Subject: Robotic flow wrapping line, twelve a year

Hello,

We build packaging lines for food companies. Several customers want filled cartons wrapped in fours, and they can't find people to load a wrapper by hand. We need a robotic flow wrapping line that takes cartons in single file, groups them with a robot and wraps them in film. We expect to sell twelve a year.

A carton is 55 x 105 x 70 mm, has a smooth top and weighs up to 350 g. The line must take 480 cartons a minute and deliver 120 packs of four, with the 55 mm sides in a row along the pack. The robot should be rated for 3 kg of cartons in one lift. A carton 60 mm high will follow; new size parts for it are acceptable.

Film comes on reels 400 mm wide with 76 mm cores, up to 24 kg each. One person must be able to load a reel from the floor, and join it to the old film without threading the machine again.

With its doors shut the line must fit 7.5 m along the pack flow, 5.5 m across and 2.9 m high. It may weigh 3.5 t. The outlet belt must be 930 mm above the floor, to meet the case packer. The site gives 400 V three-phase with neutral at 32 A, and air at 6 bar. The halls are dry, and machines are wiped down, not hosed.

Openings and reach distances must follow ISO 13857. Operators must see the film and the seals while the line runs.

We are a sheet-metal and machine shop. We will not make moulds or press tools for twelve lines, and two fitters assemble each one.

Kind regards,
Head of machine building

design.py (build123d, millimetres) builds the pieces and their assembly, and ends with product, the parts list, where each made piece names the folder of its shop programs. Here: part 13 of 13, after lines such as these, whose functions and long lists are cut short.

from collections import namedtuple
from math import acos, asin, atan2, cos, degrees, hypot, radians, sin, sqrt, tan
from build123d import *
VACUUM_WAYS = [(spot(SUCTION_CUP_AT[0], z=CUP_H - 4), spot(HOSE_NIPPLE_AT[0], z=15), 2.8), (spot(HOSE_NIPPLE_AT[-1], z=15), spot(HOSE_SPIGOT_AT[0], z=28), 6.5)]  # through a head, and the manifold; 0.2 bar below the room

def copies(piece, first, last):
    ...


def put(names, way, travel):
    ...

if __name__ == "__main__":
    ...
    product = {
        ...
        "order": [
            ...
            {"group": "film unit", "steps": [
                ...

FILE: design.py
                put(["Film roller axle-7"], "+z", 20),
                put(["Button screw M6x25-39"], "-y", 50),
                put(["Button screw M6x25-40"], "+y", 50),
                put(["Film roller axle-8"], "-x", 20),
                put(["Button screw M6x25-41"], "-y", 50),
                put(["Button screw M6x25-42"], "+y", 50),
                {"group": "roller 9", "steps": [
                    {"put": ["Film roller axle-1"]},
                    put(["Bearing 6001 outer-19", "Bearing 6001 inner-19"], "-y", 40),
                    put(["Film roller-1"], "+y", 540),
                    put(["Bearing 6001 outer-20", "Bearing 6001 inner-20"], "+y", 40),
                ]},
                put(["@roller 9"], "+x", 20),
                put(["Button screw M6x25-33"], "-y", 50),
                put(["Button screw M6x25-34"], "+y", 50),
                {"group": "roller 11", "steps": [
                    {"put": ["Film roller axle-2"]},
                    put(["Bearing 6001 outer-21", "Bearing 6001 inner-21"], "-y", 40),
                    put(["Film roller-2"], "+y", 540),
                    put(["Bearing 6001 outer-22", "Bearing 6001 inner-22"], "+y", 40),
                ]},
                put(["@roller 11"], "+z", 20),
                put(["Button screw M6x25-35"], "+y", 130),
                {"group": "upper roller", "steps": [
                    {"put": ["Film roller axle-3"]},
                    put(["Bearing 6001 outer-23", "Bearing 6001 inner-23"], "-y", 50),
                    put(["Film roller-3"], "+y", 510),
                    put(["Bearing 6001 outer-24", "Bearing 6001 inner-24"], "+y", 30),
                ]},
                put(["@upper roller"], "+z", 60),
                put(["Button screw M6x25-36"], "+y", 50),
                put(["Bearing 6004 outer-6", "Bearing 6004 inner-6"], "-y", 40),
                put(["Bearing cap-1"], "-y", 40),
                put([*copies("Button screw M6x25", 55, 57)], "-y", 50),
                put(["Shaft key-6"], "-z", 20),
                put(["Drive case-6", "Drive output-6"], "+y", 120),
                put([*copies("Cap screw M6x20", 99, 102)], "+y", 120),
                put(["Set screw M6x8-37"], "+z", 60),
                put([*copies("Handwheel", 3, 4)], "-y", 30),
                put(["Nip switch-1"], "-y", 20),
                put([*copies("Button screw M4x10", 90, 91)], "-y", 50),
                put(["Film guard-1"], "+z", 380),
                put([*copies("Button screw M6x16", 125, 128)], "-x", 40),
                put(["Photocell-1"], "+z", 20),
                put([*copies("Cap screw M4x25", 32, 33)], "-x", 50),
                put(["Guard switch-5"], "+z", 20),
                put([*copies("Cap screw M5x30", 81, 82)], "-x", 50),
                {"put": ["Guard magnet-5"], "path": [[60, 0, 0], [0, 0, 20]]},
            ]},
            put(["@film unit"], "-y", 100),
            {"put": ["Cap screw M8x45-63"], "path": [[0, 0, 49], [-70, 0, 0], [0, 0, 20]]},
            {"put": ["Cap screw M8x45-64"], "path": [[0, 0, 49], [-70, 0, 0], [0, 0, 20]]},
            {"put": ["Film lid-1"], "path": [[20, 0, 30], [0, -700, 0]]},
            put([*copies("Button screw M5x16", 161, 164)], "+z", 50),
            {"group": "unwinder", "steps": [
                {"group": "unwinder frame", "steps": [
                    {"put": ["Near runner-1"]},
                    put(["Runner tie-1"], "+z", 20),
                    put(["Far runner-1"], "+z", 20),
                    put([*copies("Runner cap", 1, 2)], "-x", 70),
                    put(["Runner tie-2"], "+z", 20),
                    put([*copies("Cell tie", 1, 2)], "+z", 20),
                    put([*copies("Tie flange", 1, 2)], "+z", 20),
                    put([*copies("Unwinder post", 1, 3)], "+z", 20),
                    put(["Unwinder gusset-1"], "+z", 20),
                    put(["Unwinder plate-1"], "+z", 20),
                    put(["Cell tie-3"], "+z", 20),
                    put([*copies("Rivet nut M6", 100, 103)], "+z", 40),
                ]},
                {"put": ["@unwinder frame"]},
                put(["Reel sensor-1"], "-x", 30),
                put(["Reel sensor-2"], "-x", 30),
                put(["Reel housing-1"], "-x", 60),
                put([*copies("Button screw M8x20", 92, 95)], "-x", 60),
                put(["Reel housing-2"], "-x", 60),
                put([*copies("Button screw M8x20", 96, 99)], "-x", 60),
                put(["Bearing 6207 outer-1", "Bearing 6207 inner-1"], "+x", 40),
                put(["Bearing 6207 outer-2", "Bearing 6207 inner-2"], "-x", 40),
                put(["Bearing 6207 outer-3", "Bearing 6207 inner-3"], "+x", 40),
                put(["Bearing 6207 outer-4", "Bearing 6207 inner-4"], "-x", 40),
                put([*copies("Reel spindle", 1, 2)], "-x", 200),
                put([*copies("Reel mandrel", 1, 2), *copies("Mandrel ledge", 1, 6)], "-x", 120),
                put(["White reel-1"], "-x", 560),
                put(["Clear reel-1"], "-x", 590),
                put(["Shaft key-7"], "-z", 30),
                put(["Drive case-7", "Drive output-7"], "+x", 120),
                put([*copies("Cap screw M6x20", 103, 106)], "+x", 120),
                put(["Set screw M6x8-38"], "+z", 60),
                put(["Shaft key-8"], "-z", 30),
                put(["Drive case-8", "Drive output-8"], "+x", 120),
                put([*copies("Cap screw M6x20", 107, 110)], "+x", 120),
                put(["Set screw M6x8-39"], "+z", 60),
                put(["Photocell-2"], "+z", 20),
                put([*copies("Cap screw M4x25", 38, 39)], "-x", 40),
                put(["Photocell-3"], "+z", 20),
                put([*copies("Cap screw M4x25", 40, 41)], "-x", 40),
                put(["Web tie bar-1"], "-y", 20),
                put(["Button screw M6x25-75"], "+x", 40),
                put(["Web tie bar-2"], "-y", 20),
                put(["Button screw M6x25-76"], "+x", 40),
                put(["Web tie bar-3"], "+z", 20),
                put(["Button screw M6x25-77"], "+x", 40),
                put(["Web tie bar-4"], "+y", 20),
                put(["Button screw M6x25-78"], "+x", 40),
                put(["Web tie bar-5"], "+y", 20),
                put(["Button screw M6x25-79"], "+x", 40),
                put(["Web tie bar-6"], "+z", 20),
                put(["Button screw M6x25-80"], "+x", 40),
                {"group": "roller 12", "steps": [
                    {"put": ["Web roller axle-1"]},
                    put(["Bearing 6001 outer-27", "Bearing 6001 inner-27"], "+x", 40),
                    put(["Web roller-1"], "-x", 690),
                    put(["Bearing 6001 outer-28", "Bearing 6001 inner-28"], "-x", 40),
                ]},
                put(["@roller 12"], "-y", 20),
                put(["Button screw M6x25-69"], "+x", 40),
                {"group": "roller 13", "steps": [
                    {"put": ["Web roller axle-2"]},
                    put(["Bearing 6001 outer-29", "Bearing 6001 inner-29"], "+x", 40),
                    put(["Web roller-2"], "-x", 690),
                    put(["Bearing 6001 outer-30", "Bearing 6001 inner-30"], "-x", 40),
                ]},
                put(["@roller 13"], "+z", 20),
                put(["Button screw M6x25-70"], "+x", 40),
                {"group": "roller 14", "steps": [
                    {"put": ["Web roller axle-3"]},
                    put(["Bearing 6001 outer-31", "Bearing 6001 inner-31"], "+x", 40),
                    put(["Web roller-3"], "-x", 690),
                    put(["Bearing 6001 outer-32", "Bearing 6001 inner-32"], "-x", 40),
                ]},
                put(["@roller 14"], "+z", 20),
                put(["Button screw M6x25-71"], "+x", 40),
                {"group": "roller 15", "steps": [
                    {"put": ["Web roller axle-4"]},
                    put(["Bearing 6001 outer-33", "Bearing 6001 inner-33"], "+x", 40),
                    put(["Web roller-4"], "-x", 690),
                    put(["Bearing 6001 outer-34", "Bearing 6001 inner-34"], "-x", 40),
                ]},
                put(["@roller 15"], "+y", 20),
                put(["Button screw M6x25-72"], "+x", 40),
                {"group": "roller 16", "steps": [
                    {"put": ["Web roller axle-5"]},
                    put(["Bearing 6001 outer-35", "Bearing 6001 inner-35"], "+x", 40),
                    put(["Web roller-5"], "-x", 690),
                    put(["Bearing 6001 outer-36", "Bearing 6001 inner-36"], "-x", 40),
                ]},
                put(["@roller 16"], "+y", 20),
                put(["Button screw M6x25-73"], "+x", 40),
                {"group": "roller 17", "steps": [
                    {"put": ["Web roller axle-6"]},
                    put(["Bearing 6001 outer-37", "Bearing 6001 inner-37"], "+x", 40),
                    put(["Web roller-6"], "-x", 690),
                    put(["Bearing 6001 outer-38", "Bearing 6001 inner-38"], "-x", 40),
                ]},
                put(["@roller 17"], "+z", 20),
                put(["Button screw M6x25-74"], "+x", 40),
                {"group": "exit roller", "steps": [
                    {"put": ["Web roller axle-7"]},
                    put(["Bearing 6001 outer-39", "Bearing 6001 inner-39"], "+x", 50),
                    put(["Web roller-7"], "-x", 680),
                    put(["Bearing 6001 outer-40", "Bearing 6001 inner-40"], "-x", 30),
                ]},
                put(["@exit roller"], "-x", 860),
                put(["Button screw M6x25-92"], "+x", 40),
                put(["Cutter rail-1", "Cutter slide-1"], "+z", 20),
                put([*copies("Cap screw M4x25", 34, 35)], "+x", 40),
                put(["Cutter rail-2", "Cutter slide-2"], "+z", 20),
                put([*copies("Cap screw M4x25", 36, 37)], "+x", 40),
                put(["Splice bar-1"], "-y", 20),
                put(["Button screw M6x25-81"], "+x", 40),
                {"group": "splicer", "steps": [
                    {"put": ["Splice bar-2"]},
                    put(["Splice cylinder-1", "Splice piston-1"], "+z", 20),
                    put([*copies("Cap screw M8x45", 65, 66)], "+y", 70),
                    put(["Press bar-1"], "+z", 20),
                    put([*copies("Cap screw M6x20", 111, 112)], "-y", 40),
                    put(["Press pad-1"], "-y", 20),
                ]},
                put(["@splicer"], "+y", 20),
                put(["Button screw M6x25-82"], "+x", 40),
                put(["Flange bearing housing-8", "Flange bearing insert-8"], "+x", 20),
                put([*copies("Button screw M8x20", 100, 101)], "+x", 60),
                {"group": "dancer", "steps": [
                    {"put": ["Dancer shaft-1"]},
                    put(["Dancer arm-1"], "+x", 200),
                    put(["Dancer arm-2"], "-x", 60),
                    {"group": "roller 18", "steps": [
                        {"put": ["Film roller axle-4"]},
                        put(["Bearing 6001 outer-41", "Bearing 6001 inner-41"], "+x", 40),
                        put(["Film roller-5"], "-x", 540),
                        put(["Bearing 6001 outer-42", "Bearing 6001 inner-42"], "-x", 40),
                    ]},
                    put(["@roller 18"], "+z", 20),
                    put(["Button screw M6x16-129"], "+x", 40),
                    put(["Button screw M6x16-130"], "-x", 40),
                ]},
                put(["@dancer"], "-x", 740),
                put(["Flange bearing housing-9", "Flange bearing insert-9"], "+x", 20),
                put([*copies("Button screw M8x20", 102, 103)], "+x", 60),

                {"group": "dancer 2", "steps": [
                    {"put": ["Dancer shaft-2"]},
                    put(["Dancer arm-3"], "+x", 200),
                    put(["Dancer arm-4"], "-x", 60),
                    {"group": "roller 19", "steps": [
                        {"put": ["Film roller axle-5"]},
                        put(["Bearing 6001 outer-43", "Bearing 6001 inner-43"], "+x", 40),
                        put(["Film roller-6"], "-x", 540),
                        put(["Bearing 6001 outer-44", "Bearing 6001 inner-44"], "-x", 40),
                    ]},
                    put(["@roller 19"], "+z", 20),
                    put(["Button screw M6x16-131"], "+x", 40),
                    put(["Button screw M6x16-132"], "-x", 40),
                ]},
                put(["@dancer 2"], "-x", 740),
                put([*copies("Spring post", 1, 2)], "+x", 30),
                put([*copies("Spring post", 3, 4)], "-x", 30),
                {"put": ["Dancer spring-1"], "path": [[0, -30, 0], [0, 0, 20]]},
                {"put": ["Dancer spring-2"], "path": [[0, -30, 0], [0, 0, 20]]},
                put(["Splicer plate-1"], "-x", 40),
                put(["Button screw M6x25-64", *copies("Button screw M6x25", 67, 68)], "-x", 40),
                put([*copies("Link bush", 7, 8)], "-x", 40),
                put(["Wing plate-1"], "-y", 20),
                put([*copies("Button screw M6x25", 58, 59), *copies("Button screw M6x25", 62, 63)], "-x", 40),
                put(["Wing plate-2"], "+y", 20),
                put([*copies("Button screw M6x25", 60, 61), *copies("Button screw M6x25", 65, 66)], "-x", 40),
                put(["Diagram plate-1"], "+z", 20),
                put([*copies("Button screw M4x10", 92, 93)], "-x", 30),
                put([*copies("Button screw M6x25", 83, 85)], "-x", 40),
                put(["Lever valve-1"], "+z", 20),
                put([*copies("Button screw M4x10", 96, 97)], "-x", 100),
                put(["Lever valve-2"], "+z", 20),
                put([*copies("Button screw M4x10", 98, 99)], "-x", 100),
                put(["Nip switch-2"], "-x", 20),
                put([*copies("Button screw M4x10", 94, 95)], "-x", 40),
                {"group": "tape holder", "steps": [
                    {"put": ["Tape link-1"]},
                    put(["Tape rod-1"], "+z", 20),
                    put(["Button screw M6x16-133"], "+x", 40),
                    put([*copies("Film clip", 1, 2)], "-x", 480),
                    put(["Tape link-2"], "+z", 20),
                    put(["Button screw M6x16-134"], "-x", 40),
                ]},
                put(["@tape holder"], "-y", 80),
                put(["Button screw M8x20-104"], "-x", 40),
                put(["Button screw M8x20-106"], "+x", 40),
                {"group": "tape holder 2", "steps": [
                    {"put": ["Tape link-3"]},
                    put(["Tape rod-2"], "+z", 20),
                    put(["Button screw M6x16-135"], "+x", 40),
                    put([*copies("Film clip", 3, 4)], "-x", 480),
                    put(["Tape link-4"], "+z", 20),
                    put(["Button screw M6x16-136"], "-x", 40),
                ]},
                put(["@tape holder 2"], "+y", 80),
                put(["Button screw M8x20-105"], "-x", 40),
                put(["Button screw M8x20-107"], "+x", 40),
                put(["Button screw M6x25-93"], "-x", 40),
                {"group": "unwinder cover", "steps": [
                    {"put": ["Unwinder cover-1"]},
                    put(["Unwinder stop base-1"], "+z", 20),
                    put([*copies("Button screw M4x10", 107, 108)], "-z", 40),
                ]},
                put(["@unwinder cover"], "+z", 600),
                put([*copies("Button screw M4x10", 100, 101)], "-y", 30),
                put([*copies("Button screw M4x10", 102, 103)], "+y", 30),
                put([*copies("Button screw M4x10", 104, 106)], "+z", 30),
                {"group": "outlet bar", "steps": [
                    {"put": ["Outlet post-1"]},
                    put(["Web tie bar-7"], "+x", 60),
                    put(["Button screw M6x16-137"], "-x", 40),
                    put(["Outlet post-2"], "+x", 60),
                    put(["Button screw M6x16-138"], "+x", 40),
                ]},
                put(["@outlet bar"], "-x", 20),
                put([*copies("Button screw M6x16", 139, 140)], "+z", 160),
                {"put": ["Button screw M6x16-141"], "path": [[0, 0, 19], [0, 40, 0]]},
                {"put": ["Button screw M6x16-142"], "path": [[0, 0, 30], [0, 80, 0]]},
            ]},
            put(["@unwinder"], "-x", 910),
            put(["Cap screw M6x20-113"], "-y", 40),
            {"put": ["Cap screw M6x20-114"], "path": [[0, -28, 0], [0, 0, 20]]},
            {"put": ["White web-1"], "in_place": "threaded"},
            {"group": "mast", "steps": [
                {"put": ["Mast foot-1"]},
                put(["Mast-1"], "+z", 20),
                put(["Mast head-1"], "+z", 20),
            ]},
            put(["@mast"], "+z", 30),
            put([*copies("Cap screw M8x45", 67, 70)], "+z", 60),
            {"group": "swing arm", "steps": [
                {"put": ["Swivel base-1", "Swivel elbow-1"]},
                {"group": "swing beam with nuts", "steps": [
                    {"put": ["Swing beam-1"]},
                    put(["Rivet nut M8-37"], [-0.98629, -0.16505, 0.0], 50),
                    put(["Rivet nut M8-38"], [0.98629, 0.16505, 0.0], 230),
                    put(["Rivet nut M8-39"], [-0.98629, -0.16505, 0.0], 220),
                    put(["Rivet nut M8-40"], [0.98629, 0.16505, 0.0], 50),
                ]},
                put(["@swing beam with nuts"], [0.16505, -0.98629, 0.0], 90),
                put(["Button screw M8x20-108"], [-0.98629, -0.16505, 0.0], 80),
                put(["Button screw M8x20-109"], [0.98629, 0.16505, 0.0], 220),
                put(["Arm elbow-1"], [0.16505, -0.98629, 0.0], 90),
                put(["Button screw M8x20-110"], [-0.98629, -0.16505, 0.0], 210),
                put(["Button screw M8x20-111"], [0.98629, 0.16505, 0.0], 70),
                {"group": "drop tube with nuts", "steps": [
                    {"put": ["Drop tube-1"]},
                    put(["Rivet nut M8-41"], [-0.98629, -0.16505, 0.0], 50),
                    put(["Rivet nut M8-42"], [0.98629, 0.16505, 0.0], 50),
                    put(["Rivet nut M8-43"], [-0.98629, -0.16505, 0.0], 50),
                    put(["Rivet nut M8-44"], [0.98629, 0.16505, 0.0], 50),
                ]},
                put(["@drop tube with nuts"], "-z", 60),
                put(["Button screw M8x20-112"], [-0.98629, -0.16505, 0.0], 60),
                put(["Button screw M8x20-113"], [0.98629, 0.16505, 0.0], 50),
                put(["Coupling head-1", "Coupling flange-1"], "-z", 60),
                put(["Button screw M8x20-114"], [-0.98629, -0.16505, 0.0], 70),
                put(["Button screw M8x20-115"], [0.98629, 0.16505, 0.0], 70),
                put(["Panel cap-1"], "-y", 20),
                put([*copies("Button screw M6x16", 143, 146)], "-z", 90),
                put(["Panel side-1"], "-y", 20),
                put(["Button screw M6x25-86"], "+z", 960),
                put(["Panel cap-2"], "-y", 20),
                put(["Button screw M6x25-88"], "-z", 90),
                put(["Panel side-2"], "-y", 20),
                put(["Button screw M6x25-87"], "+z", 90),
                put(["Button screw M6x25-89"], "-z", 90),
                {"group": "panel face", "steps": [
                    {"put": ["Panel front-1"]},
                    put(["Touch panel-1", "Touch screen-1"], [-0.64279, -0.76604, 0.0], 410),
                    put([*copies("Button screw M4x10", 109, 112)], [0.64279, 0.76604, 0.0], 130),
                    put(["Stop collar-3"], "-z", 100),
                    put(["Stop button-3"], [-0.64279, -0.76604, 0.0], 190),
                    put(["Amber button-3"], [-0.64279, -0.76604, 0.0], 240),
                    put(["Amber button-4"], [-0.64279, -0.76604, 0.0], 290),
                    put(["Green button-1"], [-0.64279, -0.76604, 0.0], 240),
                    put([*copies("Selector switch", 1, 2)], [-0.64279, -0.76604, 0.0], 190),
                    put([*copies("Button nut", 7, 12)], [0.64279, 0.76604, 0.0], 260),
                ]},
                put(["@panel face"], [-0.64279, -0.76604, 0.0], 40),
                put([*copies("Button screw M4x10", 113, 116)], [-0.64279, -0.76604, 0.0], 40),
                put(["Panel back-1"], [0.64279, 0.76604, 0.0], 320),
                put([*copies("Button screw M4x10", 117, 120)], [0.64279, 0.76604, 0.0], 40),
            ]},
            put(["@swing arm"], "-y", 210),
            put([*copies("Cap screw M8x45", 71, 74)], "+z", 260),
            put(["Blower-1"], "+z", 20),
            put([*copies("Cap screw M10x35", 43, 46)], "-z", 1580),
            {"put": ["Machine lamp-3"], "path": [[-110, 0, 0], [0, 0, 20]]},
            {"put": ["Button screw M5x16-165"], "path": [[0, 0, -19], [-70, 0, 0], [0, 0, 20]]},
            {"put": ["Button screw M5x16-166"], "path": [[0, 0, -19], [-70, 0, 0], [0, 0, 20]]},
            {"put": ["Camera-1"], "path": [[0, 200, 0], [0, 0, -20]]},
            {"put": ["Button screw M5x16-167"], "path": [[0, 0, -19], [0, 150, 0], [0, 0, -20]]},
            put(["Button screw M5x16-168"], "-z", 140),
            {"group": "switch cabinet", "steps": [
                {"group": "switch cabinet shell", "steps": [
                    {"put": ["Switch cabinet back-1"]},
                    put([*copies("Switch cabinet side", 1, 2)], "+z", 20),
                    put(["Latch keeper-2"], "+y", 20),
                    put([*copies("Rivet nut M5", 133, 134), *copies("Rivet nut M5", 137, 138)], "+x", 30),
                ]},
                {"put": ["@switch cabinet shell"]},
                put(["Cable entry-3"], "+y", 20),
                put([*copies("Lantern pillar", 5, 8)], "+y", 20),
                put([*copies("Button screw M6x16", 151, 154)], "-y", 30),
                {"group": "mounting plate with nuts", "steps": [
                    {"put": ["Mounting plate-1"]},
                    put([*copies("Rivet nut M5", 95, 114), *copies("Rivet nut M5", 117, 132), "Rivet nut M5-141"], "+y", 30),
                    put([*copies("Rivet nut M5", 115, 116)], "+y", 30),
                ]},
                {"put": ["@mounting plate with nuts"], "path": [[0, 0, -30], [0, 420, 0]]},
                put(["Button screw M5x16-217"], "+y", 30),
                put([*copies("Button screw M6x16", 147, 150)], "+y", 30),
                put(["Servo drive-1"], "+y", 20),
                put([*copies("Button screw M5x16", 171, 172)], "+y", 250),
                put(["Servo drive-2"], "+y", 20),
                put([*copies("Button screw M5x16", 173, 174)], "+y", 250),
                put(["Servo drive-3"], "+y", 20),
                put([*copies("Button screw M5x16", 175, 176)], "+y", 250),
                put(["Servo drive-4"], "+y", 20),
                put([*copies("Button screw M5x16", 177, 178)], "+y", 250),
                put(["Servo drive-5"], "+y", 20),
                put([*copies("Button screw M5x16", 179, 180)], "+y", 250),
                put(["Servo drive-6"], "+y", 20),
                put([*copies("Button screw M5x16", 181, 182)], "+y", 250),
                put(["Servo drive-7"], "+y", 20),
                put([*copies("Button screw M5x16", 183, 184)], "+y", 250),
                put(["Servo drive-8"], "+y", 20),
                put([*copies("Button screw M5x16", 185, 186)], "+y", 250),
                put(["Servo drive-9"], "+y", 20),
                put([*copies("Button screw M5x16", 187, 188)], "+y", 250),
                put(["Servo drive-10"], "+y", 20),
                put([*copies("Button screw M5x16", 189, 190)], "+y", 250),
                put(["Servo drive-11"], "+y", 20),
                put([*copies("Button screw M5x16", 191, 192)], "+y", 250),
                put(["Motion controller-1"], "+y", 20),
                put([*copies("Button screw M5x16", 193, 194)], "+y", 160),
                put(["Safety controller-1"], "+y", 20),
                put([*copies("Button screw M5x16", 195, 196)], "+y", 150),
                put(["Power supply-1"], "+y", 20),
                put([*copies("Button screw M5x16", 197, 198)], "+y", 160),
                put(["Contactor-1"], "+y", 20),
                put([*copies("Button screw M5x16", 199, 200)], "+y", 140),
                put(["Contactor-2"], "+y", 20),
                put([*copies("Button screw M5x16", 201, 202)], "+y", 140),
                put(["Heater relays-1"], "+y", 20),
                put([*copies("Button screw M5x16", 203, 204)], "+y", 150),
                put(["Main switch-1"], "+y", 20),
                put([*copies("Button screw M5x16", 205, 206)], "+y", 490),
                put(["Valve terminal-1"], "+y", 20),
                put([*copies("Button screw M5x16", 207, 208)], "+y", 180),
                put(["Filter fan-1"], "-x", 100),
                put(["Filter fan-2"], "+x", 100),
                put(["Signal tower-1", *copies("Tower lens", 1, 3)], "+z", 20),
                {"put": ["Button screw M4x10-121"], "path": [[0, 0, -60], [0, 20, 0]]},
                {"put": ["Button screw M4x10-122"], "path": [[0, 0, -60], [0, 20, 0]]},
                {"group": "switch cabinet door with nuts", "steps": [
                    {"put": ["Switch cabinet door-1"]},
                    {"put": ["Rivet nut M5-142"], "path": [[-10, 0, 0], [0, -40, 0]]},
                    put([*copies("Rivet nut M5", 135, 136), *copies("Rivet nut M5", 139, 140)], "+x", 30),
                    {"put": ["Button screw M5x16-218"], "path": [[-20, 0, 0], [0, -40, 0]]},
                    put([*copies("Rivet nut M5", 93, 94)], "+y", 30),
                    put(["Door latch-2", "Latch barrel-2"], "+y", 80),
                ]},
                {"put": ["@switch cabinet door with nuts"], "path": [[0, 0, 14], [0, 100, 0]]},
                put(["Isolator handle-1"], "+y", 30),
                put([*copies("Button screw M5x16", 169, 170)], "+y", 70),
                put(["Hinge leaf-9", "Hinge flap-9"], "-y", 20),
                put([*copies("Button screw M5x16", 209, 210)], "+x", 40),
                put([*copies("Button screw M5x16", 211, 212)], "+x", 50),
                put(["Cable entry-1"], "-x", 20),
                put(["Cable entry-2"], "+x", 20),
                put(["Hinge leaf-10", "Hinge flap-10"], "+z", 20),
                put([*copies("Button screw M5x16", 213, 216)], "+x", 50),
            ]},
            put(["@switch cabinet"], "+z", 20),
            {"put": ["Former web-1"], "in_place": "threaded"},
        ],
        "spec": {"grams": 3000000, "volts": 400, "watts": 14000,
                 "flows": [{"of": "air", "bar": 0.2, "in": start, "out": end, "bore": d} for start, end, d in VACUUM_WAYS]},
    }
